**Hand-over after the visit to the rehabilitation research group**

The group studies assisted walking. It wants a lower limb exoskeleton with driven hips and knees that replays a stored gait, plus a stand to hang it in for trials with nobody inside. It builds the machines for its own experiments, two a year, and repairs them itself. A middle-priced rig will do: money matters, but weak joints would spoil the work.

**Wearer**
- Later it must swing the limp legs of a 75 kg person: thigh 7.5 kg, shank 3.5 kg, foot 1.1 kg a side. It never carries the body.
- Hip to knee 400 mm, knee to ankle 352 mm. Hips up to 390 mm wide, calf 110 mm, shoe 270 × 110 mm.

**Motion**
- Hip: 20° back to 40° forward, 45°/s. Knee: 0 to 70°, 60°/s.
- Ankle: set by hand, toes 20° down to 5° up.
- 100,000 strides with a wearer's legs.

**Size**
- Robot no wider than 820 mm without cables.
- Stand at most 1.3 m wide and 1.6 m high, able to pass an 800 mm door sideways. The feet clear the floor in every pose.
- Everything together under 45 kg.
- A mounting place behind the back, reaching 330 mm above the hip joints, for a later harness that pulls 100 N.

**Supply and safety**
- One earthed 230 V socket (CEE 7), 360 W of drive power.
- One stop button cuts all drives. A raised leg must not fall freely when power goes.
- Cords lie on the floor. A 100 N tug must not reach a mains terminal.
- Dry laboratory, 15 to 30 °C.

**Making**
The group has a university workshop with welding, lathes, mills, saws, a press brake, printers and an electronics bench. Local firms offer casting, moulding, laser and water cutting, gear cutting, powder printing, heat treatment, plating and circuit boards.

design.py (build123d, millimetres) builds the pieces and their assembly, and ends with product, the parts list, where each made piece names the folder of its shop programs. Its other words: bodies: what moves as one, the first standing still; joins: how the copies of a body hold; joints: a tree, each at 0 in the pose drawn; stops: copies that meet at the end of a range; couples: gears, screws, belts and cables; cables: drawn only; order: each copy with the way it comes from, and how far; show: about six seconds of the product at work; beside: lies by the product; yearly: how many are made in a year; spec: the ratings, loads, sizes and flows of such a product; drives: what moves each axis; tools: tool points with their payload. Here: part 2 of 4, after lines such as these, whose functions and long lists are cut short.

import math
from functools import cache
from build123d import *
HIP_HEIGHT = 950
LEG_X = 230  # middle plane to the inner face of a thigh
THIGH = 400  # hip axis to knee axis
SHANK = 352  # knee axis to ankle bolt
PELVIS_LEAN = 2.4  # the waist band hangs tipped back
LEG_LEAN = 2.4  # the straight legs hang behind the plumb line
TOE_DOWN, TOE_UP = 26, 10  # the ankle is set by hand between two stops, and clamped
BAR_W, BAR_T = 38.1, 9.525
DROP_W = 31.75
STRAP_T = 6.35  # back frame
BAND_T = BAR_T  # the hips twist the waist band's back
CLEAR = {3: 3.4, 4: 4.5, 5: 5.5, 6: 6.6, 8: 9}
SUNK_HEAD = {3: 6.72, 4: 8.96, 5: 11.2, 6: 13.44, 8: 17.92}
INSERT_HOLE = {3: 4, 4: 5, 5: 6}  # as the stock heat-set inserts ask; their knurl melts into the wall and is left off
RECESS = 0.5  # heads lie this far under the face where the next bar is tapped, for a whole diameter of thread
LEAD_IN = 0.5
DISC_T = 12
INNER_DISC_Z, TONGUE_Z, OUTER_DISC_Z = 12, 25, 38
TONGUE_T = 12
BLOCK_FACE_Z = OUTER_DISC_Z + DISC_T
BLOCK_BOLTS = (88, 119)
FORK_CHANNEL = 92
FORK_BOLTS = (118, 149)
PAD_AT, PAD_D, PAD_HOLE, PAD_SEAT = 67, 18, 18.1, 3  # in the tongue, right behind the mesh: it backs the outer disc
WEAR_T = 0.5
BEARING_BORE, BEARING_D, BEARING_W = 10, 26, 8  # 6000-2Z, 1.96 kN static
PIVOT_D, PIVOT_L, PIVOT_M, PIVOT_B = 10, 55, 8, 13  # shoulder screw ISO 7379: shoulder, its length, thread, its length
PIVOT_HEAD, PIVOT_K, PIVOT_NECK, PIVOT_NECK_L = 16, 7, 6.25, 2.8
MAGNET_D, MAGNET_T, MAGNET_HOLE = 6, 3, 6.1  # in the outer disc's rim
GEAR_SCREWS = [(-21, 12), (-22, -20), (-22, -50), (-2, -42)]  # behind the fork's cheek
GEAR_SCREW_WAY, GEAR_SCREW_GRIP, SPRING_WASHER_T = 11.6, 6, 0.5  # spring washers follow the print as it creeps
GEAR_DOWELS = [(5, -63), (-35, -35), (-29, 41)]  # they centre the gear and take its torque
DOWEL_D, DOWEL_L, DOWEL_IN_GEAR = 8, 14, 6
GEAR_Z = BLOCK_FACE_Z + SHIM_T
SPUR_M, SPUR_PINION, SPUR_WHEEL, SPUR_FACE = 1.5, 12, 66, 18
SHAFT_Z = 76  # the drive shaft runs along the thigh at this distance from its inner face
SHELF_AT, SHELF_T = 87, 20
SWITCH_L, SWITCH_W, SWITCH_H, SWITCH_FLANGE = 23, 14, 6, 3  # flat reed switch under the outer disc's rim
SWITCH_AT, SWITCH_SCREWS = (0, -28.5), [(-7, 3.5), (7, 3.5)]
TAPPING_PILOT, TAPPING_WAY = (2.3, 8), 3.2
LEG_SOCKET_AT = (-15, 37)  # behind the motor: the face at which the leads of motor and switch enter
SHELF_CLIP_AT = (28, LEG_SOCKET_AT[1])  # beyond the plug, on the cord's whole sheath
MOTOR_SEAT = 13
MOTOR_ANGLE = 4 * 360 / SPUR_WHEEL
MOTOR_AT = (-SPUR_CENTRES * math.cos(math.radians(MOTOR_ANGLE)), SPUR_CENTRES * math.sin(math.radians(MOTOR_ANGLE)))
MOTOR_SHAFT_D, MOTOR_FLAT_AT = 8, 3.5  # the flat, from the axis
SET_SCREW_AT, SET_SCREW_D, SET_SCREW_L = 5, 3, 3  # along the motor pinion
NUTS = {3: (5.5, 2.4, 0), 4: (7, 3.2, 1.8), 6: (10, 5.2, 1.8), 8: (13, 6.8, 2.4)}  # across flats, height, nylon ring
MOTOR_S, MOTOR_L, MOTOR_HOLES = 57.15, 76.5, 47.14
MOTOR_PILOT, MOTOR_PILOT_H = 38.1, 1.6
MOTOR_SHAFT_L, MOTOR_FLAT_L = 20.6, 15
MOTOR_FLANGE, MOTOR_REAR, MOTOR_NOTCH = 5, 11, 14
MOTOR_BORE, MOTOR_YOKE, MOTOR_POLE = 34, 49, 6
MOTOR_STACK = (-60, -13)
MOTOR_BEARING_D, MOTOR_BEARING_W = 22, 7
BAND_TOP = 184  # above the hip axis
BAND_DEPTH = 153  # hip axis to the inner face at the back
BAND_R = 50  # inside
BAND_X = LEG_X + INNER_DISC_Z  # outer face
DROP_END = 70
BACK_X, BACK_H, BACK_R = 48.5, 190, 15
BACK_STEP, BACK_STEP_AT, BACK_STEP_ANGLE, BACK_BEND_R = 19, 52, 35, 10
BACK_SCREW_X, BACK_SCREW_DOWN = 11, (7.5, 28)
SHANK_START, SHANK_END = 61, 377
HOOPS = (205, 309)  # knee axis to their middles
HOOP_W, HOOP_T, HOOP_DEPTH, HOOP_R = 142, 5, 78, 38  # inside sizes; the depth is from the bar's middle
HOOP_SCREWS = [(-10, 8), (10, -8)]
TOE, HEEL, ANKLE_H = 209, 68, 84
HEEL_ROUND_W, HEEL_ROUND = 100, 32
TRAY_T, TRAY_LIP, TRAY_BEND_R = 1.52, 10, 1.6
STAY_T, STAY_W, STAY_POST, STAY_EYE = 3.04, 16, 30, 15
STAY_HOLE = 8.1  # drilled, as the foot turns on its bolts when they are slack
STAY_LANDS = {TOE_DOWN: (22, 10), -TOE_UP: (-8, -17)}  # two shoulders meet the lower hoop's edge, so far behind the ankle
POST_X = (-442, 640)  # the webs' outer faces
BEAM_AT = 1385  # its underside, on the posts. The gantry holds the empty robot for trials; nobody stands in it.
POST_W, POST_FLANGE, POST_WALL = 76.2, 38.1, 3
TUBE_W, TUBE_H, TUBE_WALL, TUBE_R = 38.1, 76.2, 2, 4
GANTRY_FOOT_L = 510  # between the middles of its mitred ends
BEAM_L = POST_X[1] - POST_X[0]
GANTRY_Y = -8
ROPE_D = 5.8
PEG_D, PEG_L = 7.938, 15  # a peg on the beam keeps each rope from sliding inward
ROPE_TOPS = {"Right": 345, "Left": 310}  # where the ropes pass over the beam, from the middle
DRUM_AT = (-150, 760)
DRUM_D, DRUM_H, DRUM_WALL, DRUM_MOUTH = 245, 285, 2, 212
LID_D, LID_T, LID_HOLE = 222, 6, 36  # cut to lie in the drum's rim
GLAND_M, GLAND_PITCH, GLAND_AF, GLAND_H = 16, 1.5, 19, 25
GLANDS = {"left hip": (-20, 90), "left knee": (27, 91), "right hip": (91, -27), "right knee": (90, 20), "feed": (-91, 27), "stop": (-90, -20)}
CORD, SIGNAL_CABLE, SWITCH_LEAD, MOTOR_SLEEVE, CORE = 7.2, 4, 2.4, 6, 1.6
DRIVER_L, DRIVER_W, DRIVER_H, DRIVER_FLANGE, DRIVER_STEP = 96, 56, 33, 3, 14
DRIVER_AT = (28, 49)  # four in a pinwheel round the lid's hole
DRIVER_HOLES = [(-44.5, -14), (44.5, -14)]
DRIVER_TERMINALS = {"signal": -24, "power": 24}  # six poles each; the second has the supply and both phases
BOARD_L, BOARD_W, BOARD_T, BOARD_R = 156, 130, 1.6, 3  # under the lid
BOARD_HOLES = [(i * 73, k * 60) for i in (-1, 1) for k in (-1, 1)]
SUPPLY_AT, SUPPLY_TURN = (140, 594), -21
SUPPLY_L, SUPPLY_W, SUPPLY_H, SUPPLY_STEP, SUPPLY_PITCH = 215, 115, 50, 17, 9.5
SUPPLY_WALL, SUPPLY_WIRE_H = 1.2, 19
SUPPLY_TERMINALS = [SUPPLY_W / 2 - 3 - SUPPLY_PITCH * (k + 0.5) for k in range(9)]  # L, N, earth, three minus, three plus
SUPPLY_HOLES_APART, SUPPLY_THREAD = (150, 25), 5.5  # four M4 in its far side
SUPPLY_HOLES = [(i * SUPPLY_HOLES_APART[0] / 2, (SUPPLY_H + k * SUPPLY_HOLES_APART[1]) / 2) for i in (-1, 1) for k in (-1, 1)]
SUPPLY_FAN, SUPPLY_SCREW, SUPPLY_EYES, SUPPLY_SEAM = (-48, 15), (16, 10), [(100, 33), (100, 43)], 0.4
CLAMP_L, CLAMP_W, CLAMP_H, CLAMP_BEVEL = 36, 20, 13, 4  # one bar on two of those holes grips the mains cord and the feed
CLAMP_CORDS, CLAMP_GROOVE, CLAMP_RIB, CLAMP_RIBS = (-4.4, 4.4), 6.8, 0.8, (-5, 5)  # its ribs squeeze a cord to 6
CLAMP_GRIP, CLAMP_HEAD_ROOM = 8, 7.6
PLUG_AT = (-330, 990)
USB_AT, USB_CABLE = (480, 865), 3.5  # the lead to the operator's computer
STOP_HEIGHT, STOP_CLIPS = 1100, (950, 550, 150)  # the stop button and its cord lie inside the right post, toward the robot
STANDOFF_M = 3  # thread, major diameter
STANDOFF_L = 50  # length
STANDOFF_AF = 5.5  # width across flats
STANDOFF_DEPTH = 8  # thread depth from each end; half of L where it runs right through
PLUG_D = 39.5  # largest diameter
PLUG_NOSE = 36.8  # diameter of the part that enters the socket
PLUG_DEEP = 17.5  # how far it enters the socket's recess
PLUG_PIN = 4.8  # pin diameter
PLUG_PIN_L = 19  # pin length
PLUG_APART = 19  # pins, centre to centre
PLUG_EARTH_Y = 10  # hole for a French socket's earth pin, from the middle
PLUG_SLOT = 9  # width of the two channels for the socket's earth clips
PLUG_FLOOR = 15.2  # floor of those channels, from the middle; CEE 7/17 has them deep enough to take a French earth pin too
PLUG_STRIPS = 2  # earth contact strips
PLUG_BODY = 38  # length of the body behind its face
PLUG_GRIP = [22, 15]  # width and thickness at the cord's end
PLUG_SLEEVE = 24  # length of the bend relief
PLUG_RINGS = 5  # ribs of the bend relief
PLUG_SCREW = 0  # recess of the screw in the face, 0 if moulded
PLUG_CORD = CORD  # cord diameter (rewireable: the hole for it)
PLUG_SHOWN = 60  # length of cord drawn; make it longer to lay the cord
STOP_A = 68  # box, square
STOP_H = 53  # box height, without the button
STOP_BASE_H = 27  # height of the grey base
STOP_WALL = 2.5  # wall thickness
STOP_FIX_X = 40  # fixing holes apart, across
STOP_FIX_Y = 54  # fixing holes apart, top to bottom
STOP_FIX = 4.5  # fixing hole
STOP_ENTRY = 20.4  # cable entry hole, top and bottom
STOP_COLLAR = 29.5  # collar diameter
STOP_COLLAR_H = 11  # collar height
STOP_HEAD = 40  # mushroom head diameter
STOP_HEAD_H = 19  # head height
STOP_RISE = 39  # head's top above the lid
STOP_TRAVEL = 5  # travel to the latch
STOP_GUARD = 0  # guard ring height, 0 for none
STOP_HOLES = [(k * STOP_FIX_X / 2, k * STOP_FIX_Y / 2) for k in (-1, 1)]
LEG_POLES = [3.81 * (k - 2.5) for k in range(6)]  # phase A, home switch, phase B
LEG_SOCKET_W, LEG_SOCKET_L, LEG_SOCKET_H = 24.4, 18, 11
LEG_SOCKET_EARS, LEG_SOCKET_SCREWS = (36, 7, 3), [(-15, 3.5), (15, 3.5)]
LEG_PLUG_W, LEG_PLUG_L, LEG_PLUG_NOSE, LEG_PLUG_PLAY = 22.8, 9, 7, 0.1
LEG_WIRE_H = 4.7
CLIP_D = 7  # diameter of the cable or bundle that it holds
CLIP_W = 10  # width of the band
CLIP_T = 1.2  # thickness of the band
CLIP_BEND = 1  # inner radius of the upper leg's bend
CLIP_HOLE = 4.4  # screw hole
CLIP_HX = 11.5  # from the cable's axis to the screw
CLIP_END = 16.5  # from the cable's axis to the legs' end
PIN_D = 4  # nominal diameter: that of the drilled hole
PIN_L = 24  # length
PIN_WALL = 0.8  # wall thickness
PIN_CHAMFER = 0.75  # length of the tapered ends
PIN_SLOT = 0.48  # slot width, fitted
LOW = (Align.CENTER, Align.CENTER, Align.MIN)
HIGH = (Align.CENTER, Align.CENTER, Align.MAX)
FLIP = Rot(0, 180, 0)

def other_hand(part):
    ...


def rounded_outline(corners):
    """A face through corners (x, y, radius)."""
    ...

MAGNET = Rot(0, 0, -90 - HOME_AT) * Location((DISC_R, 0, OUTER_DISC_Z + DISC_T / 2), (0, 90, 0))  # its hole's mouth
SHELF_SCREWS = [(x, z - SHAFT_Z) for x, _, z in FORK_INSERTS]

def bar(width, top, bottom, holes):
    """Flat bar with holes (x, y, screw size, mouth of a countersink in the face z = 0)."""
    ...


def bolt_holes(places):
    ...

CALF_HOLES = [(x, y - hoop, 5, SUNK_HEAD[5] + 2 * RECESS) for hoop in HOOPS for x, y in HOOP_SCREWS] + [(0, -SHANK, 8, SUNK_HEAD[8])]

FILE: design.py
BARS = {  # width, top, bottom, holes
    "drop": (DROP_W, BAND_TOP, DROP_END, bolt_holes(BLOCK_BOLTS)),
    "thigh": (BAR_W, -FORK_CHANNEL, FORK_CHANNEL - THIGH, bolt_holes([y for bolt in FORK_BOLTS for y in (-bolt, bolt - THIGH)])),
    "shank": (BAR_W, -SHANK_START, -SHANK_END, bolt_holes([-y for y in BLOCK_BOLTS]) + CALF_HOLES),
    "upright": (BAR_W, BAR_W / 2 - HOOPS[0], -SHANK_END, CALF_HOLES),
}


def make_drop_bar():
    return bar(*BARS["drop"])


def make_thigh_bar():
    return bar(*BARS["thigh"])


def make_right_shank_bar():
    return bar(*BARS["shank"])


def make_left_shank_bar():
    return other_hand(bar(*BARS["shank"]))


def make_left_ankle_upright():
    return bar(*BARS["upright"])


def make_right_ankle_upright():
    return other_hand(bar(*BARS["upright"]))


def u_band(inside, depth, front, radius, thickness):
    """Flat bar on edge, bent to a U that is open toward -Y."""
    with BuildPart() as band:
        with BuildSketch():
            for grow, mode in ((thickness, Mode.ADD), (0, Mode.SUBTRACT)):
                with Locations((0, depth + grow)):
                    RectangleRounded(inside + 2 * grow, 4 * depth, radius + grow, align=(Align.CENTER, Align.MAX), mode=mode)
            with Locations((0, -front)):
                Rectangle(2 * inside, 4 * depth, align=(Align.CENTER, Align.MAX), mode=Mode.SUBTRACT)
        extrude(amount=BAR_W / 2, both=True)
    return band.part


BACK_SCREWS = [(-BACK_SCREW_X, BAR_W / 2 - BACK_SCREW_DOWN[0]), (BACK_SCREW_X, BAR_W / 2 - BACK_SCREW_DOWN[0]), (0, BAR_W / 2 - BACK_SCREW_DOWN[1])]
BAND_HOLES = [(side * BACK_X + x, z) for side in (1, -1) for x, z in BACK_SCREWS]
CROSS_HOLES = [side * BACK_X + x for side in (1, -1) for x in (-BACK_SCREW_X, BACK_SCREW_X)]


def make_waist_band():
    band = u_band(2 * (BAND_X - BAND_T), BAND_DEPTH, DROP_W / 2, BAND_R, BAND_T)
    with BuildPart() as part:
        add(band)
        with Locations(*[Location((x, BAND_DEPTH, z), (90, 0, 0)) for x, z in BAND_HOLES]):
            Hole(3, BAND_T)  # M6
    return part.part


def make_calf_hoop():
    band = u_band(HOOP_W, HOOP_DEPTH, BAR_W / 2, HOOP_R, HOOP_T)
    with BuildPart() as hoop:
        add(band)
        with Locations(*[Location((0, y, z), (0, 90, 0)) for y, z in HOOP_SCREWS]):
            Hole(2.5)  # M5
    return hoop.part


BACK_RUN = BACK_STEP / math.tan(math.radians(BACK_STEP_ANGLE))


@cache
def make_right_back_upright():
    """Its back face lies on the band at y = 0, z = 0 is the band's middle, and it steps back to the crosspiece."""
    top, step = BAR_W / 2 + BACK_H, BAR_W / 2 + BACK_STEP_AT
    shift, outer = STRAP_T * math.tan(math.radians(BACK_STEP_ANGLE / 2)), BACK_BEND_R + STRAP_T
    profile = rounded_outline([(0, -BAR_W / 2, 0), (0, step, BACK_BEND_R), (BACK_STEP, step + BACK_RUN, outer), (BACK_STEP, top, 0), (BACK_STEP - STRAP_T, top, 0),
                               (BACK_STEP - STRAP_T, step + BACK_RUN + shift, BACK_BEND_R), (-STRAP_T, step + shift, outer), (-STRAP_T, -BAR_W / 2, 0)])
    with BuildPart() as upright:
        with BuildSketch(Plane.YZ):
            add(profile)
        extrude(amount=BAR_W / 2, both=True)
        fillet(upright.edges().filter_by(Axis.Y).group_by(Axis.Z)[-1].sort_by(Axis.X)[-1], BACK_R)
        holes = [(x, -STRAP_T, z) for x, z in BACK_SCREWS] + [(x, BACK_STEP - STRAP_T, BACK_H) for x in (-BACK_SCREW_X, BACK_SCREW_X)]
        with Locations(*[Location(at, (90, 0, 0)) for at in holes]):
            CounterSinkHole(CLEAR[6] / 2, SUNK_HEAD[6] / 2 + RECESS, STRAP_T, 90)
    return upright.part


def make_left_back_upright():
    return other_hand(make_right_back_upright())


def make_back_crosspiece():
    with BuildPart() as cross:
        with BuildSketch() as face:
            Rectangle(2 * BACK_X + BAR_W, BAR_W)
            fillet(face.vertices().group_by(Axis.Y)[-1], BACK_R)
            with Locations(*[(x, 0) for x in CROSS_HOLES]):
                Circle(3, mode=Mode.SUBTRACT)  # M6
        extrude(amount=STRAP_T)
    return cross.part


# ---------------------------------------------------------------- foot: the sole's underside is z = 0, under the ankle

def sole_outline(width):
    with BuildSketch() as outline:
        with BuildLine():
            Polyline((HEEL_ROUND_W / 2, HEEL), (width / 2, HEEL), (width / 2, -TOE), (-width / 2, -TOE), (-width / 2, HEEL), (-HEEL_ROUND_W / 2, HEEL))
            ThreePointArc((-HEEL_ROUND_W / 2, HEEL), (0, HEEL + HEEL_ROUND), (HEEL_ROUND_W / 2, HEEL))
        make_face()
    return outline.sketch


def make_foot_tray():
    sole = sole_outline(HOOP_W - 2 * (TRAY_T + TRAY_BEND_R))
    with BuildPart() as tray:
        with BuildSketch(Plane.XZ.offset(-HEEL)):
            for inset, mode in ((0, Mode.ADD), (TRAY_T, Mode.SUBTRACT)):
                with Locations((0, inset)):
                    RectangleRounded(HOOP_W - 2 * inset, 4 * TRAY_LIP, TRAY_BEND_R + TRAY_T - inset, align=(Align.CENTER, Align.MIN), mode=mode)
            Rectangle(HOOP_W, TRAY_LIP, align=(Align.CENTER, Align.MIN), mode=Mode.INTERSECT)
        extrude(amount=TOE + HEEL)
        with BuildSketch():
            add(sole)
        extrude(amount=TRAY_T)
    return tray.part


def make_foot_stay():
    """Toe stay, post and heel stay in one cut, meeting at the ankle's eye. X runs to the heel and Y up."""
    apex, post = ANKLE_H + STAY_EYE + 2, STAY_POST / 2
    drop = [STAY_W * math.hypot(1, (apex - STAY_W) / run) for run in (TOE, HEEL)]
    under = [(apex - d - (apex - STAY_W) * post / run, (apex - d) * run / (apex - STAY_W)) for d, run in zip(drop, (TOE, HEEL))]
    reach = SHANK - HOOPS[1] - BAR_W / 2
    lands = [Vector(0, ANKLE_H) + Vector(along, reach).rotate(Axis.Z, -angle) for angle, ends in STAY_LANDS.items() for along in ends]
    roots = [(land.X, apex - (apex - STAY_W) * (land.X - 6) / (end - 6), 3) for land, end in ((lands[0], HEEL), (lands[-1], -TOE))]
    outline = rounded_outline([(-TOE, 0, 2), (6 - TOE + STAY_W, 0, 0), (-post, under[0][0] - 3, 2), (-post, 0, 0), (post, 0, 0), (post, under[1][0], 2),
                               (HEEL - 8, 0, 0), (HEEL, 0, 2), (HEEL, STAY_W, 4), roots[0], *[(land.X, land.Y, 0) for land in lands], roots[1], (-TOE, STAY_W, 4)])
    with BuildPart() as stay:
        with BuildSketch():
            add(outline)
            with Locations((0, ANKLE_H)):
                Circle(STAY_HOLE / 2, mode=Mode.SUBTRACT)
        extrude(amount=STAY_T)
    return stay.part


# ---------------------------------------------------------------- stepper motor, bought

def motor_section():
    """The square body, its corners relieved for the flange screws."""
    with BuildSketch() as section:
        Rectangle(MOTOR_S, MOTOR_S)
        with GridLocations(MOTOR_S, MOTOR_S, 2, 2):
            RectangleRounded(20, 20, 5, mode=Mode.SUBTRACT)
    return section.sketch


def make_motor_front_cap():
    with BuildPart() as cap:
        with BuildSketch():
            RectangleRounded(MOTOR_S, MOTOR_S, 4)
            with GridLocations(MOTOR_HOLES, MOTOR_HOLES, 2, 2):
                Circle(2.55, mode=Mode.SUBTRACT)
        extrude(amount=-MOTOR_FLANGE)
        Cylinder(MOTOR_PILOT / 2, MOTOR_PILOT_H, align=LOW)
        Cylinder(MOTOR_BEARING_D / 2 + 3, MOTOR_BEARING_W + 1, align=HIGH)
        with Locations((0, 0, -1)):
            Cylinder(MOTOR_BEARING_D / 2, MOTOR_BEARING_W, align=HIGH, mode=Mode.SUBTRACT)
        Hole(7)
    return cap.part


def make_motor_rear_cap():
    section = motor_section()
    with BuildPart() as cap:
        with BuildSketch(Plane.XY.offset(-MOTOR_L)):
            add(section)
        extrude(amount=MOTOR_REAR)
        chamfer(cap.edges().group_by(Axis.Z)[0], 0.8)
        with Locations((0, 0, 3 - MOTOR_L)):
            Cylinder(MOTOR_YOKE / 2, MOTOR_REAR, align=LOW, mode=Mode.SUBTRACT)
            Cylinder(MOTOR_BEARING_D / 2 + 3, MOTOR_BEARING_W, align=LOW)
            Cylinder(MOTOR_BEARING_D / 2, MOTOR_BEARING_W, align=LOW, mode=Mode.SUBTRACT)
        Hole(4.5, MOTOR_L + 1)
        with Locations((0, -MOTOR_S / 2, 3 - MOTOR_L)):  # the leads' way out
            Box(MOTOR_NOTCH, 12, MOTOR_REAR, align=LOW, mode=Mode.SUBTRACT)
    return cap.part


def make_motor_stator():
    """Eight laminated poles in a square yoke."""
    section = motor_section()
    with BuildPart() as stator:
        with BuildSketch(Plane.XY.offset(-MOTOR_FLANGE)):
            add(section)
            Circle(MOTOR_YOKE / 2, mode=Mode.SUBTRACT)
        extrude(amount=MOTOR_FLANGE + MOTOR_REAR - MOTOR_L)
        with BuildSketch(Plane.XY.offset(MOTOR_STACK[0])):
            with PolarLocations(MOTOR_BORE / 2 + 4, 8):
                Rectangle(9, MOTOR_POLE)
            with PolarLocations(MOTOR_BORE / 2, 8):
                Rectangle(2.4, 11)
            Circle(MOTOR_BORE / 2, mode=Mode.SUBTRACT)
        extrude(amount=MOTOR_STACK[1] - MOTOR_STACK[0])
    return stator.part


def make_motor_coils():
    stack = MOTOR_STACK[1] - MOTOR_STACK[0]
    with BuildPart() as coils:
        with BuildSketch(*[Plane.YZ.rotated((0, 0, 45 * k)).offset(MOTOR_BORE / 2 + 1.3) for k in range(8)]):
            with Locations((0, sum(MOTOR_STACK) / 2)):
                RectangleRounded(MOTOR_POLE + 8, stack + 8, 4)
                Rectangle(MOTOR_POLE, stack, mode=Mode.SUBTRACT)
        extrude(amount=5)
    return coils.part


def make_motor_rotor():
    """Two pole cups with the magnet between them, on the D shaft."""
    middle = sum(MOTOR_STACK) / 2
    with BuildPart() as rotor:
        with Locations((0, 0, 3 - MOTOR_L)):
            Cylinder(MOTOR_SHAFT_D / 2, MOTOR_L - 3 + MOTOR_SHAFT_L, align=LOW)
        chamfer(rotor.edges().group_by(Axis.Z)[-1], LEAD_IN)
        with Locations((0, 0, 3 + MOTOR_BEARING_W - MOTOR_L)):
            Cylinder(5.5, MOTOR_L - 4 - 2 * MOTOR_BEARING_W, align=LOW)
        with Locations((0, 0, middle)):
            Cylinder(MOTOR_BORE / 2 - 2, 4)
        with Locations((0, 0, middle + 12.5), (0, 0, middle - 12.5)):
            Cylinder(MOTOR_BORE / 2 - 0.2, 22)
        with Locations((0, MOTOR_FLAT_AT, MOTOR_SHAFT_L)):
            Box(MOTOR_SHAFT_D, MOTOR_SHAFT_D, MOTOR_FLAT_L, align=(Align.CENTER, Align.MIN, Align.MAX), mode=Mode.SUBTRACT)
    return rotor.part


def make_motor_bearing():
    return ring(MOTOR_SHAFT_D + 0.1, MOTOR_BEARING_D, MOTOR_BEARING_W)


# ---------------------------------------------------------------- standard parts

def ring(bore, outside, height, edge=0):
    with BuildPart() as part:
        Cylinder(outside / 2, height, align=LOW)
        if edge:
            chamfer(part.edges().filter_by(GeomType.CIRCLE), edge)
        Hole(bore / 2)
    return part.part


def turned_screw(d, length, head, key, socket_top, socket_depth):
    """A shank under z = 0 and a head (radius, z), with a hexagon socket."""
    with BuildPart() as screw:
        with BuildSketch(Plane.XZ):
            Polygon((0, -length), (0.4 * d, -length), (d / 2, 0.1 * d - length), *head, (0, head[-1][1]), align=None)
        revolve(axis=Axis.Z)
        with BuildSketch(Plane.XY.offset(socket_top)):
            RegularPolygon(key / 2, 6, major_radius=False)
        extrude(amount=-socket_depth, mode=Mode.SUBTRACT)
    return screw.part


def make_sunk_screw(d, length):
    """ISO 10642"""
    head = SUNK_HEAD[d] / 2
    return turned_screw(d, length, [(d / 2, d / 2 - head), (head, 0)], {3: 2, 4: 2.5, 5: 3, 6: 4, 8: 5}[d], 0, 0.44 * d)


def make_cap_screw(d, length):
    """ISO 4762"""
    head = {3: 5.5, 4: 7}[d] / 2
    return turned_screw(d, length, [(d / 2, 0), (head, 0), (head, 0.9 * d), (head - 0.08 * d, d)], {3: 2.5, 4: 3}[d], d, 0.55 * d)


def make_button_screw(d, length):
    """ISO 7380"""
    head = [(d * r, d * z) for r, z in ((0.5, 0), (0.95, 0), (0.95, 0.08), (0.86, 0.22), (0.4, 0.55))]
    return turned_screw(d, length, head, {4: 2.5, 5: 3}[d], head[-1][1], 0.32 * d)


def make_pivot_screw():
    """ISO 7379; the shoulder ends at z = 0, and the head stands above it."""
    r, head = PIVOT_D / 2, PIVOT_HEAD / 2
    profile = [(PIVOT_M / 2, -PIVOT_NECK_L), (PIVOT_NECK / 2, -PIVOT_NECK_L), (PIVOT_NECK / 2, 0), (r - 0.3, 0), (r, 0.3), (r, PIVOT_L - 2), (r - 0.3, PIVOT_L - 2), (r - 0.3, PIVOT_L),
               (head, PIVOT_L), (head, PIVOT_L + PIVOT_K - 0.6), (head - 0.6, PIVOT_L + PIVOT_K)]
    return turned_screw(PIVOT_M, PIVOT_B, profile, 5, PIVOT_L + PIVOT_K, 4.2)


def make_set_screw():
    """ISO 4026"""
    return turned_screw(SET_SCREW_D, SET_SCREW_L, [(SET_SCREW_D / 2, 0)], 1.5, 0, 1.2)


def make_tapping_screw():
    """Pan head, 2.9 x 9.5"""
    with BuildPart() as screw:
        with BuildSketch(Plane.XZ):
            Polygon((0, -9.5), (0.3, -9.5), (1.45, -7.2), (1.45, 0), (2.75, 0), (2.75, 1.4), (1.8, 2.4), (0, 2.4), align=None)
        revolve(axis=Axis.Z)
        with BuildSketch(Plane.XY.offset(2.4)):
            Rectangle(3, 0.7)
            Rectangle(0.7, 3)
        extrude(amount=-1.5, mode=Mode.SUBTRACT)
    return screw.part


def bearing_outer_ring(d, inner_ring, shield):
    """With balls and shields, which lie under its faces."""
    with BuildPart() as outer:
        add(ring(inner_ring + 0.5, d, BEARING_W, 0.3))
        with Locations((0, 0, 0), (0, 0, BEARING_W)):
            Cylinder(shield / 2, 0.6, mode=Mode.SUBTRACT)
    return outer.part


def rod(d, length, edge):
    with BuildPart() as part:
        Cylinder(d / 2, length, align=LOW)
        chamfer(part.edges().filter_by(GeomType.CIRCLE), edge)
    return part.part


def make_home_switch():
    """A reed contact in a flat case with a screw flange."""
    with BuildPart() as switch:
        Box(SWITCH_L, SWITCH_W, SWITCH_FLANGE, align=LOW)
        Box(SWITCH_L, SWITCH_W / 2, SWITCH_H, align=(Align.CENTER, Align.MAX, Align.MIN))
        with Locations(*SWITCH_SCREWS):
            Hole(TAPPING_WAY / 2)
    return switch.part


def leg_terminals(face, way):
    """The room of six screw terminals whose wires enter at y = face, toward way * Y."""
    with BuildPart() as room:
        with Locations(*[(x, face, LEG_WIRE_H) for x in LEG_POLES]):
            Cylinder(1.2, 10, rotation=(90, 0, 0))
        with Locations(*[(x, face + 4 * way, LEG_SOCKET_H) for x in LEG_POLES]):
            Cylinder(1.4, 3, align=HIGH)
    return room.part


def leg_plug_nose(play):
    """Each pole is round below and square above, so that the plug enters one way only."""
    with BuildPart() as nose:
        with BuildSketch(Plane.XZ.offset(-LEG_SOCKET_L)):
            with Locations(*[(x, LEG_WIRE_H) for x in LEG_POLES]):
                Circle(1.5 + play)
            with Locations((0, LEG_WIRE_H - play)):
                Rectangle(LEG_PLUG_W - 0.4 + 2 * play, 4 + 2 * play, align=(Align.CENTER, Align.MIN))
        extrude(amount=LEG_PLUG_NOSE + play)
    return nose.part

def make_leg_socket():
    """The leads of motor and home switch enter at y = 0, and the plug from +Y."""
    terminals, mouth, from_face = leg_terminals(0, 1), leg_plug_nose(LEG_PLUG_PLAY), (Align.CENTER, Align.MIN, Align.MIN)
    with BuildPart() as socket:
        Box(LEG_SOCKET_W, LEG_SOCKET_L, LEG_SOCKET_H, align=from_face)
        Box(*LEG_SOCKET_EARS, align=from_face)
        with Locations(*LEG_SOCKET_SCREWS):
            Hole(TAPPING_WAY / 2)
        add([terminals, mouth], mode=Mode.SUBTRACT)
    return socket.part


def make_leg_plug():
    terminals, nose = leg_terminals(LEG_SOCKET_L + LEG_PLUG_L, -1), leg_plug_nose(0)
    with BuildPart() as plug:
        with Locations((0, LEG_SOCKET_L, LEG_SOCKET_H)):
            Box(LEG_PLUG_W, LEG_PLUG_L, LEG_SOCKET_H - 1, align=(Align.CENTER, Align.MIN, Align.MAX))
        add(nose)
        add(terminals, mode=Mode.SUBTRACT)
    return plug.part


def make_nut(d, locking=False):
    """ISO 4032, or ISO 10511 with its nylon ring"""
    flats, height, collar = NUTS[d]
    with BuildPart() as nut:
        with BuildSketch():
            RegularPolygon(flats / 2, 6, major_radius=False)
        extrude(amount=height)
        if locking:
            with Locations((0, 0, height)):
                Cone(0.47 * flats, 0.4 * flats, collar, align=LOW)
        Hole(d / 2)
    return nut.part


def make_insert(d, length):
    with BuildPart() as insert:
        Cylinder(INSERT_HOLE[d] / 2, length, align=HIGH)
        Hole(d / 2)
    return insert.part


def make_cross_pin():
    with BuildPart() as pin:
        with Locations((0, 0, -PIN_L / 2)):
            Cylinder(PIN_D / 2, PIN_L)
            chamfer(pin.edges().filter_by(GeomType.CIRCLE), PIN_CHAMFER, 0.5 * PIN_WALL)
            Cylinder(PIN_D / 2 - PIN_WALL, PIN_L, mode=Mode.SUBTRACT)
        with Locations((0, -PIN_D / 2, -PIN_L / 2)):
            Box(PIN_SLOT, PIN_D, PIN_L, mode=Mode.SUBTRACT)
    return pin.part


# ---------------------------------------------------------------- gantry and ropes

def tube(length):
    """Rectangular tube along Y, on edge."""
    with BuildPart() as part:
        with BuildSketch(Plane.XZ):
            RectangleRounded(TUBE_W, TUBE_H, TUBE_R)
            RectangleRounded(TUBE_W - 2 * TUBE_WALL, TUBE_H - 2 * TUBE_WALL, TUBE_R - TUBE_WALL, mode=Mode.SUBTRACT)
        extrude(amount=length / 2, both=True)
    return part.part


def make_gantry_beam():
    """It lies flat on both posts, and is welded to their ends."""
    return tube(BEAM_L)


def make_gantry_foot():
    """Both ends are mitred away from the post, which stands at +X."""
    stock = tube(GANTRY_FOOT_L + 2 * TUBE_W)
    with BuildPart() as foot:
        add(stock)
        for end in (-1, 1):
            split(bisect_by=Plane((0, end * GANTRY_FOOT_L / 2, 0), z_dir=(1, end, 0)), keep=Keep.BOTTOM)
    return foot.part


def make_left_post():
    """A channel with its web on y = 0."""
    with BuildPart() as post:
        with BuildSketch():
            Rectangle(POST_W, POST_FLANGE, align=(Align.CENTER, Align.MIN))
            with Locations((0, POST_WALL)):
                Rectangle(POST_W - 2 * POST_WALL, POST_FLANGE, align=(Align.CENTER, Align.MIN), mode=Mode.SUBTRACT)
        extrude(amount=BEAM_AT)
    return post.part


POST_HOLES = [(-x, STOP_HEIGHT + z) for x, z in STOP_HOLES] + [(-CLIP_HX, z) for z in STOP_CLIPS]


def make_right_post():
    """The same, drilled for the stop button and its cord's clips."""
    channel = make_left_post()
    with BuildPart() as post:
        add(channel)
        with Locations(*[Location((x, 0, z), (90, 0, 0)) for x, z in POST_HOLES]):
            Hole(CLEAR[4] / 2, POST_WALL)
    return post.part


def make_rope_peg():
    with BuildPart() as peg:
        Cylinder(PEG_D / 2, PEG_L, align=LOW)
    return peg.part


def rope_turn(place, width, depth, radius):
    """One closed turn on a rounded rectangle."""
    path = RectangleRounded(width, depth, radius, mode=Mode.PRIVATE).wire()
    return place * Solid.sweep(Face(Wire.make_circle(ROPE_D / 2, Plane(path @ 0, z_dir=path % 0))), path)


def rope_run(points, d):
    path = Edge.make_spline(points) if len(points) > 2 else Edge.make_line(*points)
    return Solid.sweep(Face(Wire.make_circle(d / 2, Plane(path @ 0, z_dir=path % 0))), Wire([path]))


def rope(side, knotted):
    """Two turns and a hitch round the drop bar under the band, and a bight over the beam. The origin is the middle of the hip axis."""
    r, bar_x, beam_z = ROPE_D / 2, BAND_X + BAR_T / 2, BEAM_AT - HIP_HEIGHT
    out, under, lean = BAND_X + BAR_T + r, BAND_TOP - BAR_W - r, Rot(-PELVIS_LEAN, 0, 0)
    hitch, knot = Vector(out + 4.5, -4 if knotted else 4, under - r), Vector(out + 11, 8, BAND_TOP + 2)
    runs = [rope_turn(lean * Pos(bar_x, 0, under - k * (ROPE_D + 0.1)), BAR_T + ROPE_D + 0.4, DROP_W + ROPE_D + 0.4, r + 0.5) for k in (0, 1)]
    ends = [(knot + (0, 0, 3) if knotted else hitch) + (0, k, 0) for k in (-3.2, 3.2)]
    over = [Vector(ROPE_TOPS[side], GANTRY_Y + way * (TUBE_H / 2 + r), beam_z + z) for way, z in ((-1, 0), (-1, TUBE_W + r), (1, TUBE_W + r), (1, 0))]
    bight = FilletPolyline(ends[0], *over, ends[1], radius=TUBE_R + r).wire()
    runs.append(Solid.sweep(Face(Wire.make_circle(r, Plane(bight @ 0, z_dir=bight % 0))), bight))
    if knotted:
        runs += [rope_run([hitch + (0, k, 0), knot + (0, 1.2 * k, -2)], ROPE_D) for k in (-3.2, 3.2)]
        runs.append(rope_run([knot + (3, 3, 0), knot + (13, 20, -12), knot + (22, 30, -90), knot + (13, 30, -140), knot + (18, 32, -170)], ROPE_D - 1))
    with BuildPart() as part:
        with Locations(hitch):
            Sphere(7.2)
        if knotted:
            with BuildSketch(Plane(knot, (1, 0, 0), (0, -1, 0))):
                Rectangle(6.6, 14, align=(Align.MIN, Align.CENTER))
                with Locations((6.6, -5), (6.6, 0), (6.6, 5)):
                    Circle(r)
            revolve(axis=Axis(knot, (0, 0, 1)))
        add(runs)
    return part.part


def make_right_rope():
    return rope("Right", True)


def make_left_rope():
    return other_hand(rope("Left", False))


# ---------------------------------------------------------------- electrics

def make_drum():
    """A bin with its clip-on rim ring, drawn as one."""
    r, ledge = DRUM_D / 2, DRUM_H - LID_T
    profile = rounded_outline([(0, 0, 0), (r, 0, 8), (r, DRUM_H, 7), (LID_D / 2 + 0.5, DRUM_H, 3), (LID_D / 2 + 0.5, ledge, 0), (DRUM_MOUTH / 2, ledge, 0),
                               (DRUM_MOUTH / 2, ledge - DRUM_WALL, 0), (r - DRUM_WALL, ledge - DRUM_WALL, 0), (r - DRUM_WALL, DRUM_WALL, 6), (0, DRUM_WALL, 0)])
    with BuildPart() as drum:
        with BuildSketch(Plane.XZ):
            add(profile)
        revolve(axis=Axis.Z)
    return drum.part


DRIVER_PLACES = [Rot(0, 0, 90 * k) * Pos(*DRIVER_AT) for k in range(4)]
LID_HOLES = [tuple((at * Pos(*hole)).position)[:2] for at in DRIVER_PLACES for hole in DRIVER_HOLES]


def make_drum_lid():
    """Its top is z = 0."""
    with BuildPart() as lid:
        with BuildSketch():
            Circle(LID_D / 2)
            Circle(LID_HOLE / 2, mode=Mode.SUBTRACT)
            with Locations(*LID_HOLES):
                Circle(CLEAR[3] / 2, mode=Mode.SUBTRACT)
            with Locations(*GLANDS.values()):
                Circle(GLAND_M / 2, mode=Mode.SUBTRACT)  # M16 x 1.5
        extrude(amount=-LID_T)
        with Locations(*BOARD_HOLES):
            CounterSinkHole(CLEAR[3] / 2, SUNK_HEAD[3] / 2, counter_sink_angle=90)
    return lid.part


def make_lid_gland():
    """M16; z = 0 is the lid's top."""
    with BuildPart() as gland:
        with BuildSketch():
            RegularPolygon(GLAND_AF / 2, 6, major_radius=False)
        extrude(amount=3.5)
        with BuildSketch(Plane.XZ):
            Polygon((0, -8), (GLAND_M / 2, -8), (GLAND_M / 2, 0), (7.6, 0), (7.6, 5.5), (10.6, 5.5), (10.6, 19), (10, 21), (7.6, GLAND_H), (0, GLAND_H), align=None)
        revolve(axis=Axis.Z)
        Hole(CORD / 2 + 0.1)
    return gland.part


def make_driver_case():
    """A boxed stepper driver on a finned base, with a step for its terminals at +Y."""
    with BuildPart() as case:
        Box(DRIVER_L, DRIVER_W, DRIVER_FLANGE, align=LOW)
        Box(DRIVER_L - 14, DRIVER_W, DRIVER_STEP, align=LOW)
        with Locations((0, -6)):
            Box(DRIVER_L - 14, DRIVER_W - 12, DRIVER_H, align=LOW)
        chamfer(case.edges().group_by(Axis.Z)[-1], 1)
        with Locations((0, 0, DRIVER_FLANGE + 1)):
            with GridLocations(1, 5, 1, 10):
                Box(DRIVER_L, 3, 7, align=LOW, mode=Mode.SUBTRACT)
        with Locations(*DRIVER_HOLES):
            Hole(CLEAR[3] / 2)
    return case.part


def make_driver_terminals():
    with BuildPart() as terminals:
        with Locations(*[(x, DRIVER_W / 2 - 6, DRIVER_STEP) for x in DRIVER_TERMINALS.values()]):
            Box(31, 12, 15, align=LOW)
            with GridLocations(5, 1, 6, 1):
                with Locations((0, 0, 15)):
                    Hole(1.8, 3)
                with Locations(Location((0, 6, 5), (-90, 0, 0))):
                    Hole(1.5, 6)
    return terminals.part


def make_driver_switches():
    """Current and microstep switches."""
    with BuildPart() as switches:
        with Locations((0, DRIVER_W / 2 - 7, DRIVER_STEP)):
            Box(15, 10, 10, align=LOW)
            with Locations((0, 0, 10)):
                with GridLocations(2.4, 1, 6, 1):
                    Box(1.3, 5, 2, mode=Mode.SUBTRACT)
    return switches.part


def make_controller_board():
    with BuildPart() as board:
        with BuildSketch():
            RectangleRounded(BOARD_L, BOARD_W, BOARD_R)
            with Locations(*BOARD_HOLES):
                Circle(1.6, mode=Mode.SUBTRACT)
        extrude(amount=BOARD_T)
    return board.part


def make_standoff():
    up = (Align.CENTER, Align.CENTER, Align.MIN)
    with BuildPart() as standoff:
        Cylinder(0.59 * STANDOFF_AF, STANDOFF_L, align=up)
        chamfer(standoff.edges().filter_by(GeomType.CIRCLE), 0.08 * STANDOFF_AF)  # turned ends, which cut the hexagon's corners
        with BuildSketch():
            RegularPolygon(STANDOFF_AF / 2, 6, major_radius=False, rotation=30)
        extrude(amount=STANDOFF_L, mode=Mode.INTERSECT)
        with Locations((0, 0, 0), (0, 0, STANDOFF_L - STANDOFF_DEPTH)):
            Cylinder(STANDOFF_M / 2, STANDOFF_DEPTH, align=up, mode=Mode.SUBTRACT)  # threads, at their major diameter
    return standoff.part


SUPPLY_EDGE = SUPPLY_L / 2 - SUPPLY_STEP
SUPPLY_ROW = (SUPPLY_TERMINALS[4], 9 * SUPPLY_PITCH + 1.5)


def make_supply():
    """Air comes in over the terminals and leaves by the fan in the lid."""
    middle = SUPPLY_EDGE + SUPPLY_STEP / 2
    with BuildPart() as supply:
        Box(SUPPLY_L, SUPPLY_W, SUPPLY_H, align=LOW)
        with Locations((middle, 0, SUPPLY_WALL)):
            Box(SUPPLY_STEP, SUPPLY_W - 2 * SUPPLY_WALL, SUPPLY_H, align=LOW, mode=Mode.SUBTRACT)
        with Locations((middle - 1, SUPPLY_ROW[0])):
            Box(SUPPLY_STEP - 2, SUPPLY_ROW[1], SUPPLY_WIRE_H - 2, align=LOW)
            with GridLocations(1, SUPPLY_PITCH, 1, 10):
                Box(SUPPLY_STEP - 2, 1.5, SUPPLY_WIRE_H + 6, align=LOW)
        with Locations(*[(middle, y, SUPPLY_WIRE_H - 2) for y in SUPPLY_TERMINALS]):
            Cylinder(3.3, 2.5, align=LOW)
        with BuildSketch(Plane.YZ.offset(SUPPLY_EDGE)):
            with Locations((0, SUPPLY_H - 10)):
                with GridLocations(7, 1, 14, 1):
                    SlotOverall(12, 3, rotation=90)
        extrude(amount=-1, mode=Mode.SUBTRACT)
        with BuildSketch(Plane.XY.offset(SUPPLY_H)):
            with Locations(SUPPLY_FAN):
                for r in (30, 23.4, 16.8):
                    Circle(r)
                    Circle(r - 4, mode=Mode.SUBTRACT)
                Rectangle(60, 3, mode=Mode.SUBTRACT)
                Rectangle(3, 60, mode=Mode.SUBTRACT)
        extrude(amount=-1, mode=Mode.SUBTRACT)
        with Locations(*[Location((x, SUPPLY_W / 2, z), (-90, 0, 0)) for x, z in SUPPLY_HOLES]):
            Hole(2, SUPPLY_THREAD)
        with Locations(*[Location((x, SUPPLY_W / 2, z), (-90, 0, 0)) for x, z in SUPPLY_EYES]):
            Hole(1.75, SUPPLY_WALL)
        with Locations((0, SUPPLY_W / 2 - SUPPLY_WALL - SUPPLY_SEAM, SUPPLY_H), (0, -SUPPLY_W / 2, SUPPLY_WALL + SUPPLY_SEAM)):  # where the lid meets the chassis
            Box(SUPPLY_L, SUPPLY_SEAM, SUPPLY_SEAM, mode=Mode.SUBTRACT)
        with BuildSketch(Plane.XZ.offset(SUPPLY_W / 2)):  # the lid's screw
            with Locations(SUPPLY_SCREW):
                Circle(3)
                Rectangle(3.4, 0.8, mode=Mode.SUBTRACT)
                Rectangle(0.8, 3.4, mode=Mode.SUBTRACT)
        extrude(amount=1.5)
    return supply.part


def make_cord_clamp():
    """Screwed down on the supply's side, z = 0, with a ribbed groove for each cord along Y."""
    with BuildPart() as clamp:
        Box(CLAMP_L, CLAMP_W, CLAMP_H, align=LOW)
        chamfer(clamp.edges().filter_by(Axis.Y).group_by(Axis.Z)[-1], CLAMP_BEVEL)
        with BuildSketch(Plane.XZ):
            with Locations(*[(x, 0) for x in CLAMP_CORDS]):
                SlotOverall(2 * CLAMP_GROOVE, CORD, rotation=90)
        extrude(amount=CLAMP_W, both=True, mode=Mode.SUBTRACT)
        with BuildSketch(Plane.YZ):
            with Locations(*[(y, CLAMP_GROOVE - CLAMP_RIB) for y in CLAMP_RIBS]):
                Polygon((-0.5, 0), (0.5, 0), (0.5 + 2 * CLAMP_RIB, 2 * CLAMP_RIB), (-0.5 - 2 * CLAMP_RIB, 2 * CLAMP_RIB), align=None)
        extrude(amount=CLAMP_CORDS[1] + CORD / 2, both=True)
        with BuildSketch(Plane.XY.offset(CLAMP_GRIP)):  # room for the screws' heads, open to the ends
            with GridLocations(CLAMP_L, 1, 2, 1):
                SlotCenterToCenter(CLAMP_L - SUPPLY_HOLES_APART[1], CLAMP_HEAD_ROOM)
        extrude(amount=CLAMP_H, mode=Mode.SUBTRACT)
        with GridLocations(SUPPLY_HOLES_APART[1], 1, 2, 1):
            Hole(CLEAR[4] / 2)
    return clamp.part


def make_supply_cover():
    """Clips over the terminals."""
    with BuildPart() as cover:
        with Locations((SUPPLY_L / 2, SUPPLY_ROW[0], SUPPLY_WIRE_H + 10.5)):
            Box(SUPPLY_STEP, SUPPLY_ROW[1], 1.2, align=(Align.MAX, Align.CENTER, Align.MAX))
            Box(1.2, SUPPLY_ROW[1], 7, align=(Align.MAX, Align.CENTER, Align.MAX))
    return cover.part


def make_clip_band():
    r, b = CLIP_D / 2 + CLIP_T / 2, CLIP_BEND + CLIP_T / 2  # to the middle of the band: the loop, the upper leg's bend
    zl, zu = r + CLIP_T / 2, 1.5 * CLIP_T + 0.2
    fall = math.asin((zl - zu - b) / (r + b))
    xb = (r + b) * math.cos(fall)
    deg = math.degrees(fall)
    with BuildPart() as band:
        with BuildLine(Plane.XZ) as path:
            Line((CLIP_END, CLIP_T / 2), (0, CLIP_T / 2))
            CenterArc((0, zl), r, -90, -270 - deg)
            CenterArc((xb, zu + b), b, 180 - deg, 90 + deg)
            Line((xb, zu), (CLIP_END, zu))
        with BuildSketch(Plane(origin=(CLIP_END, 0, CLIP_T / 2), x_dir=(0, 1, 0), z_dir=(-1, 0, 0))):
            Rectangle(CLIP_W, CLIP_T)
        sweep(path=path.line)
        with Locations((CLIP_HX, 0)):
            Cylinder(CLIP_HOLE / 2, 10, mode=Mode.SUBTRACT)
        fillet(band.edges().filter_by(Axis.Z).group_by(Axis.X)[-1], 0.4 * CLIP_W)  # the legs' rounded ends
    return band.part


def make_usb_plug():
    """Type A; its cable leaves toward -X."""
    with BuildPart() as plug:
        with BuildSketch(Plane.YZ):
            RectangleRounded(16, 8, 2.4)
        extrude(amount=28)
        with Locations((34, 0)):
            Box(12, 12, 4.5)
    return plug.part


def make_mains_plug():
    top = PLUG_BODY + PLUG_SLEEVE
    with BuildPart() as plug:
        with BuildSketch():
            Circle(PLUG_NOSE / 2)
            with Locations((-PLUG_NOSE / 2, 0), (PLUG_NOSE / 2, 0)):
                Rectangle(5, 5.4, mode=Mode.SUBTRACT)  # grooves for the socket's guide ribs
            with Locations((0, PLUG_FLOOR + 10), (0, -PLUG_FLOOR - 10)):
                Rectangle(PLUG_SLOT, 20, mode=Mode.SUBTRACT)  # channels for its earth clips
        extrude(amount=PLUG_DEEP)
        with Locations((0, PLUG_EARTH_Y, 8)):
            Cylinder(2.6, 16, mode=Mode.SUBTRACT)  # takes a French socket's earth pin
        with Locations((0, 0, PLUG_DEEP + 2)):
            Cylinder(PLUG_D / 2, 4)
        with BuildSketch(Plane.XY.offset(PLUG_DEEP + 4)):
            Circle(PLUG_D / 2)
        with BuildSketch(Plane.XY.offset(PLUG_BODY)):
            RectangleRounded(*PLUG_GRIP, 6)
        loft()
        with Locations((0, 0, PLUG_BODY + PLUG_SLEEVE / 2)):
            Cylinder(PLUG_CORD / 2 + 1, PLUG_SLEEVE)
        for k in range(PLUG_RINGS):
            with Locations((0, 0, PLUG_BODY + (k + 0.5) * PLUG_SLEEVE / PLUG_RINGS)):
                Cylinder(PLUG_CORD / 2 + 3 - 0.3 * k, 0.6 * PLUG_SLEEVE / PLUG_RINGS)
        with Locations((0, 0, top - 6)):
            Cylinder(PLUG_CORD / 2, 12, mode=Mode.SUBTRACT)
        if PLUG_SHOWN:
            with Locations((0, 0, top - 12)):
                Cylinder(PLUG_CORD / 2, PLUG_SHOWN + 12, align=(Align.CENTER, Align.CENTER, Align.MIN))
        if PLUG_SCREW:
            with Locations((0, 0, 1.5)):
                Cylinder(PLUG_SCREW / 2, 3, mode=Mode.SUBTRACT)
            with Locations((0, 0, 2.2)):
                Cylinder(PLUG_SCREW / 2 - 0.5, 2)
            with Locations((0, 0, 1.5)):
                Box(PLUG_SCREW - 1, 1, 0.8, mode=Mode.SUBTRACT)
    return plug.part


def make_mains_pins():
    with BuildPart() as contacts:
        with Locations((-PLUG_APART / 2, 0, -PLUG_PIN_L / 2), (PLUG_APART / 2, 0, -PLUG_PIN_L / 2)):
            Cylinder(PLUG_PIN / 2, PLUG_PIN_L)
        fillet(contacts.edges().group_by(Axis.Z)[0], PLUG_PIN * 0.35)
        for side in (-1, 1)[:PLUG_STRIPS]:  # earth strips, in the channels
            with Locations((0, side * (PLUG_FLOOR + 0.4), PLUG_DEEP / 2 + 0.5)):
                Box(5, 0.8, PLUG_DEEP - 1)
    return contacts.part


def make_stop_base():
    with BuildPart() as base:
        with BuildSketch():
            RectangleRounded(STOP_A, STOP_A, 5)
        extrude(amount=STOP_BASE_H)
        with BuildSketch(Plane.XY.offset(STOP_WALL)):
            RectangleRounded(STOP_A - 2 * STOP_WALL, STOP_A - 2 * STOP_WALL, 5 - STOP_WALL / 2)
        extrude(amount=STOP_BASE_H, mode=Mode.SUBTRACT)
        with GridLocations(STOP_FIX_X, STOP_FIX_Y, 2, 2):
            Cylinder(STOP_FIX / 2, 4 * STOP_WALL, mode=Mode.SUBTRACT)
        with Locations(Location((0, 0, STOP_BASE_H / 2), (90, 0, 0))):
            Cylinder(STOP_ENTRY / 2, 2 * STOP_A, mode=Mode.SUBTRACT)
    return base.part


def make_stop_lid():
    with BuildPart() as lid:
        with BuildSketch(Plane.XY.offset(STOP_BASE_H)):
            RectangleRounded(STOP_A, STOP_A, 5)
        extrude(amount=STOP_H - STOP_BASE_H)
        fillet(lid.edges().group_by(Axis.Z)[-1], 2)
        with BuildSketch(Plane.XY.offset(STOP_BASE_H)):
            RectangleRounded(STOP_A - 2 * STOP_WALL, STOP_A - 2 * STOP_WALL, 5 - STOP_WALL / 2)
        extrude(amount=STOP_H - STOP_BASE_H - STOP_WALL, mode=Mode.SUBTRACT)
        if STOP_GUARD:  # ring with two gaps for the fingers that turn the head
            with Locations((0, 0, STOP_H - 0.5)):
                Cylinder(STOP_HEAD / 2 + 12, STOP_GUARD + 0.5, align=(Align.CENTER, Align.CENTER, Align.MIN))
            with Locations((0, 0, STOP_H)):
                Cylinder(STOP_HEAD / 2 + 9, STOP_GUARD, align=(Align.CENTER, Align.CENTER, Align.MIN), mode=Mode.SUBTRACT)
            with Locations((0, 0, STOP_H + 0.65 * STOP_GUARD)):
                Box(2 * STOP_A, 0.8 * STOP_HEAD, STOP_GUARD, mode=Mode.SUBTRACT)
        with Locations((0, 0, STOP_H)):
            Cylinder(11.1, 4 * STOP_WALL, mode=Mode.SUBTRACT)
            with GridLocations(STOP_A - 13, STOP_A - 13, 2, 2):  # sunk lid screws
                Cylinder(3, 3, mode=Mode.SUBTRACT)
    return lid.part


def make_stop_collar():
    with BuildPart() as collar:
        with Locations((0, 0, STOP_H)):
            Cylinder(STOP_COLLAR / 2, STOP_COLLAR_H, align=(Align.CENTER, Align.CENTER, Align.MIN))
        fillet(collar.edges().group_by(Axis.Z)[-1], 1.2)
        with Locations((0, 0, STOP_H - 10)):
            Cylinder(11, 10, align=(Align.CENTER, Align.CENTER, Align.MIN))
        with Locations((0, 0, STOP_H - 9)):  # fixing ring under the lid
            Cylinder(14.5, 9 - STOP_WALL, align=(Align.CENTER, Align.CENTER, Align.MIN))
        with Locations((0, 0, STOP_H + STOP_COLLAR_H)):
            Cylinder(9.15, 2 * STOP_TRAVEL + 2, mode=Mode.SUBTRACT)
    return collar.part


def make_stop_head():
    top = STOP_H + STOP_RISE
    with BuildPart() as head:
        with Locations((0, 0, top - STOP_HEAD_H / 2)):
            Cylinder(STOP_HEAD / 2, STOP_HEAD_H)
        fillet(head.edges().group_by(Axis.Z)[-1], 0.5 * STOP_HEAD_H)
        fillet(head.edges().group_by(Axis.Z)[0], 1.5)
        with Locations((0, 0, STOP_H + STOP_COLLAR_H - 0.8)):
            Cylinder(9, STOP_RISE - STOP_COLLAR_H - 2, align=(Align.CENTER, Align.CENTER, Align.MIN))
        with BuildSketch(Plane.XY.offset(top)):  # arrows that show the way to turn
            for a in (0, 120, 240):
                SlotArc(CenterArc((0, 0), 0.19 * STOP_HEAD, a, 60), 0.035 * STOP_HEAD)
                with Locations(Location((0.19 * STOP_HEAD * math.cos(math.radians(a)), 0.19 * STOP_HEAD * math.sin(math.radians(a)), 0), (0, 0, a + 30))):
                    RegularPolygon(0.07 * STOP_HEAD, 3)
        extrude(amount=-0.7, mode=Mode.SUBTRACT)
    return head.part


def make_stop_gland():
    """z = 0 is the outside of the box."""
    with BuildPart() as gland:
        with BuildSketch():
            RegularPolygon(11.5, 6, major_radius=False)
        extrude(amount=4)
        Cylinder(10, 20, align=LOW)
        fillet(gland.edges().group_by(Axis.Z)[-1], 4)
        Cylinder(STOP_ENTRY / 2, 6, align=HIGH)
        Hole(CORD / 2 + 0.1)
    return gland.part


# ---------------------------------------------------------------- where everything goes, and in which order

AXIS = Plane.YZ.location
PELVIS = Location((0, 0, HIP_HEIGHT), (-PELVIS_LEAN, 0, 0))
LEG = Location((0, 0, HIP_HEIGHT), (LEG_LEAN, 0, 0))
BAND = PELVIS * Pos(0, 0, BAND_TOP - BAR_W / 2)
HIP_BLOCK = PELVIS * Pos(LEG_X, 0, 0) * AXIS
HIP_FORK = LEG * Pos(LEG_X, 0, 0) * AXIS
CALF = HIP_FORK * Pos(0, -THIGH)
KNEE = CALF * Rot(0, 0, 180)  # the hip's unit, turned half round
SHELF = Location((0, -SHELF_AT, SHAFT_Z), (90, 0, 0))
MOTOR = SHELF * Location((*MOTOR_AT, MOTOR_SEAT), (0, 0, -90))
ROTOR = MOTOR * Rot(0, 0, 90 - MOTOR_ANGLE - 180 / SPUR_PINION)
LEG_SOCKET = SHELF * Plane(LEG_SOCKET_AT, (0, 1, 0), (0, 0, -1)).location
SHELF_CLIP = SHELF * Plane(SHELF_CLIP_AT, (0, -1, 0), (0, 0, -1)).location
CALF_X = LEG_X + INNER_DISC_Z + BAR_T - HOOP_W / 2
SHANK_BAR = CALF * Pos(0, 0, INNER_DISC_Z)
UPRIGHT = CALF * Pos(0, 0, INNER_DISC_Z + 2 * BAR_T - HOOP_W) * FLIP
FOOT = LEG * Location((CALF_X, 0, -THIGH - SHANK), (TOE_DOWN, 0, 0)) * Pos(0, 0, -ANKLE_H)
POSTS = [Pos(POST_X[0], GANTRY_Y), Pos(POST_X[1], GANTRY_Y) * Rot(0, 0, 180)]
STOP = Plane((POST_X[1] - POST_WALL, GANTRY_Y, STOP_HEIGHT), (0, -1, 0), (-1, 0, 0)).location
POST_CLIPS = [STOP * Pos(0, z - STOP_HEIGHT) for z in STOP_CLIPS]
LID = Pos(*DRUM_AT, DRUM_H)
BOARD = LID * Pos(0, 0, -LID_T - STANDOFF_L - BOARD_T)
SUPPLY = Location((*SUPPLY_AT, 0), (0, 0, SUPPLY_TURN))
CLAMP = SUPPLY * Plane((SUPPLY_HOLES_APART[0] / 2, SUPPLY_W / 2, SUPPLY_H / 2), (0, 0, 1), (0, 1, 0)).location
CLIP_LEGS, CLIP_CORD = 2 * CLIP_T + 0.2, CLIP_D / 2 + CLIP_T
PLUG = Location((*PLUG_AT, PLUG_D / 2), (0, 90, 0))
USB = Pos(*USB_AT, 4)
WASHER_T, WASHER_M4_T = 1.6, 0.8

places, bodies, joins, joints, couples, drives, stops, tools = {}, {"frame": []}, [], [], [], [], [], []


def mirrored(place):
    """The place on the left of a piece that is symmetric about its own YZ plane, or of a right piece's mirror image."""
    p = Plane(place)
    return Plane((-p.origin.X, p.origin.Y, p.origin.Z), (p.x_dir.X, -p.x_dir.Y, -p.x_dir.Z), (-p.z_dir.X, p.z_dir.Y, p.z_dir.Z)).location


def handed(side, place):
    return place if side == "Right" else mirrored(place)


def point(place, at=(0, 0, 0)):
    return [round(v, 4) for v in (place * Pos(*at)).position]


def direction(place, way=(0, 0, 1)):
    return [round(v, 6) for v in (place * Pos(*way)).position - place.position]


def copies(piece, body, *where, side="Right"):
    """Notes copies of a piece on a body, and gives their names."""
    first = len(places.setdefault(piece, []))
    places[piece] += [handed(side, place) for place in where]
    names = [f"{piece}-{first + k + 1}" for k in range(len(where))]
    bodies.setdefault(body, []).extend(names)
    return names


class Steps(list):
    """The order of assembly of one group."""

    def __init__(self, side="Right"):
        super().__init__()
        self.side = side

    def put(self, names, place, way=(0, 0, 1), travel=40):
        self.append({"put": names, "from": direction(handed(self.side, place), way), "travel": travel} if self else {"put": names})
        return names

    def fit(self, piece, body, *where, way=(0, 0, 1), travel=40):
        """Copies of a piece, brought in along their own axis."""
        return self.put(copies(piece, body, *where, side=self.side), where[0], way, travel)

    def group(self, name, steps, place=Location(), way=(0, 0, 1), travel=60):
        first = not self
        self.append({"group": name, "steps": steps})
        self.put([f"@{name}"], place, way, travel)
        if first:
            self[-1] = {"put": [f"@{name}"]}

    def bearing(self, seat, outer_body, inner_body, place, piece="Bearing"):
        """A bearing pressed into a seat; the place is the seat's mouth."""
        rings = [copies(f"{piece} {kind} ring", body, place * Pos(0, 0, -BEARING_W), side=self.side)[0] for kind, body in (("outer", outer_body), ("inner", inner_body))]
        self.put(rings, place, travel=15)
        joins.append([rings[0], seat, "press"])
        return rings[1]

    def inserts(self, piece, body, host, *where):
        joins.extend([name, host, "press"] for name in self.fit(piece, body, *where, travel=25))  # knurled and melted in

    def clips(self, screw, body, *where):
        """P-clips, each under a washer and a screw."""
        self.fit("Cord clip", body, *[place * Rot(0, 0, 0 if self.side == "Right" else 180) for place in where])
        self.fit("Washer M4", body, *[place * Pos(CLIP_HX, 0, CLIP_LEGS) for place in where])
        self.fit(screw, body, *[place * Pos(CLIP_HX, 0, CLIP_LEGS + WASHER_M4_T) for place in where])

    def bar_bolts(self, piece, body, place, along, head_z, bar_z):
        """Two bolts from outside, with washers and lock nuts on the bar."""
        self.fit(piece, body, *[place * Pos(0, y, head_z) for y in along], travel=60)
        self.fit("Washer M6", body, *[place * Pos(0, y, bar_z) * FLIP for y in along], travel=20)
        self.fit("Lock nut M6", body, *[place * Pos(0, y, bar_z - WASHER_T) * FLIP for y in along], travel=20)


def fork_steps(side, thigh, place):
    steps = Steps(side)
    fork, = steps.fit("Fork", thigh, place)
    steps.inserts("Insert M5x10", thigh, fork, *[place * SHELF * Pos(*at) for at in SHELF_SCREWS])
    steps.fit("Thrust pad", thigh, place * Pos(0, -PAD_AT, TONGUE_Z + TONGUE_T - PAD_SEAT), travel=15)
    return steps, fork

def block_steps(side, joint, body, thigh, place):
    steps, gear_steps = Steps(side), Steps(side)
    part, = steps.fit(f"{side} {joint} block", body, place)
    if joint == "hip":
        joins.append([steps.fit("Wear disc", body, place * (Pos(0, 0, INNER_DISC_Z + DISC_T) if side == "Right" else Pos(0, 0, INNER_DISC_Z + DISC_T + WEAR_T) * FLIP),
                                way=(-1, 0, 0), travel=120)[0], part, "glue"])  # solvent cement
    for mouth in (place * Pos(0, 0, BLOCK_FACE_Z), place * Pos(0, 0, INNER_DISC_Z) * FLIP):
        steps.fit("Tongue spacer", thigh, mouth * Pos(0, 0, -BEARING_W) * FLIP, way=(0, 0, -1), travel=20)
        steps.bearing(part, body, thigh, mouth)
    joins.append([steps.fit("Magnet", body, place * MAGNET * Pos(0, 0, -MAGNET_T), travel=15)[0], part, "glue"])
    shim, = copies("Gear shim", body, place * (Pos(0, 0, BLOCK_FACE_Z) if side == "Right" else Pos(0, 0, GEAR_Z) * FLIP), side=side)
    steps.put([shim], place, travel=15)
    gear, = gear_steps.fit(f"{side} bevel gear", body, place)
    dowels = gear_steps.fit("Gear dowel", body, *[place * Pos(x, y, GEAR_Z + DOWEL_IN_GEAR) * FLIP for x, y in GEAR_DOWELS], travel=15)
    joins.extend([dowel, gear, "press"] for dowel in dowels)
    steps.group(f"{side} {joint} gear", gear_steps, place)
    seats = [place * Pos(x, y, BLOCK_FACE_Z - GEAR_SCREW_GRIP) * FLIP for x, y in GEAR_SCREWS]
    steps.fit("Spring washer M5", body, *seats, travel=50)
    steps.fit("Button screw M5x12", body, *[seat * Pos(0, 0, SPRING_WASHER_T) for seat in seats], travel=50)
    return steps, part, gear
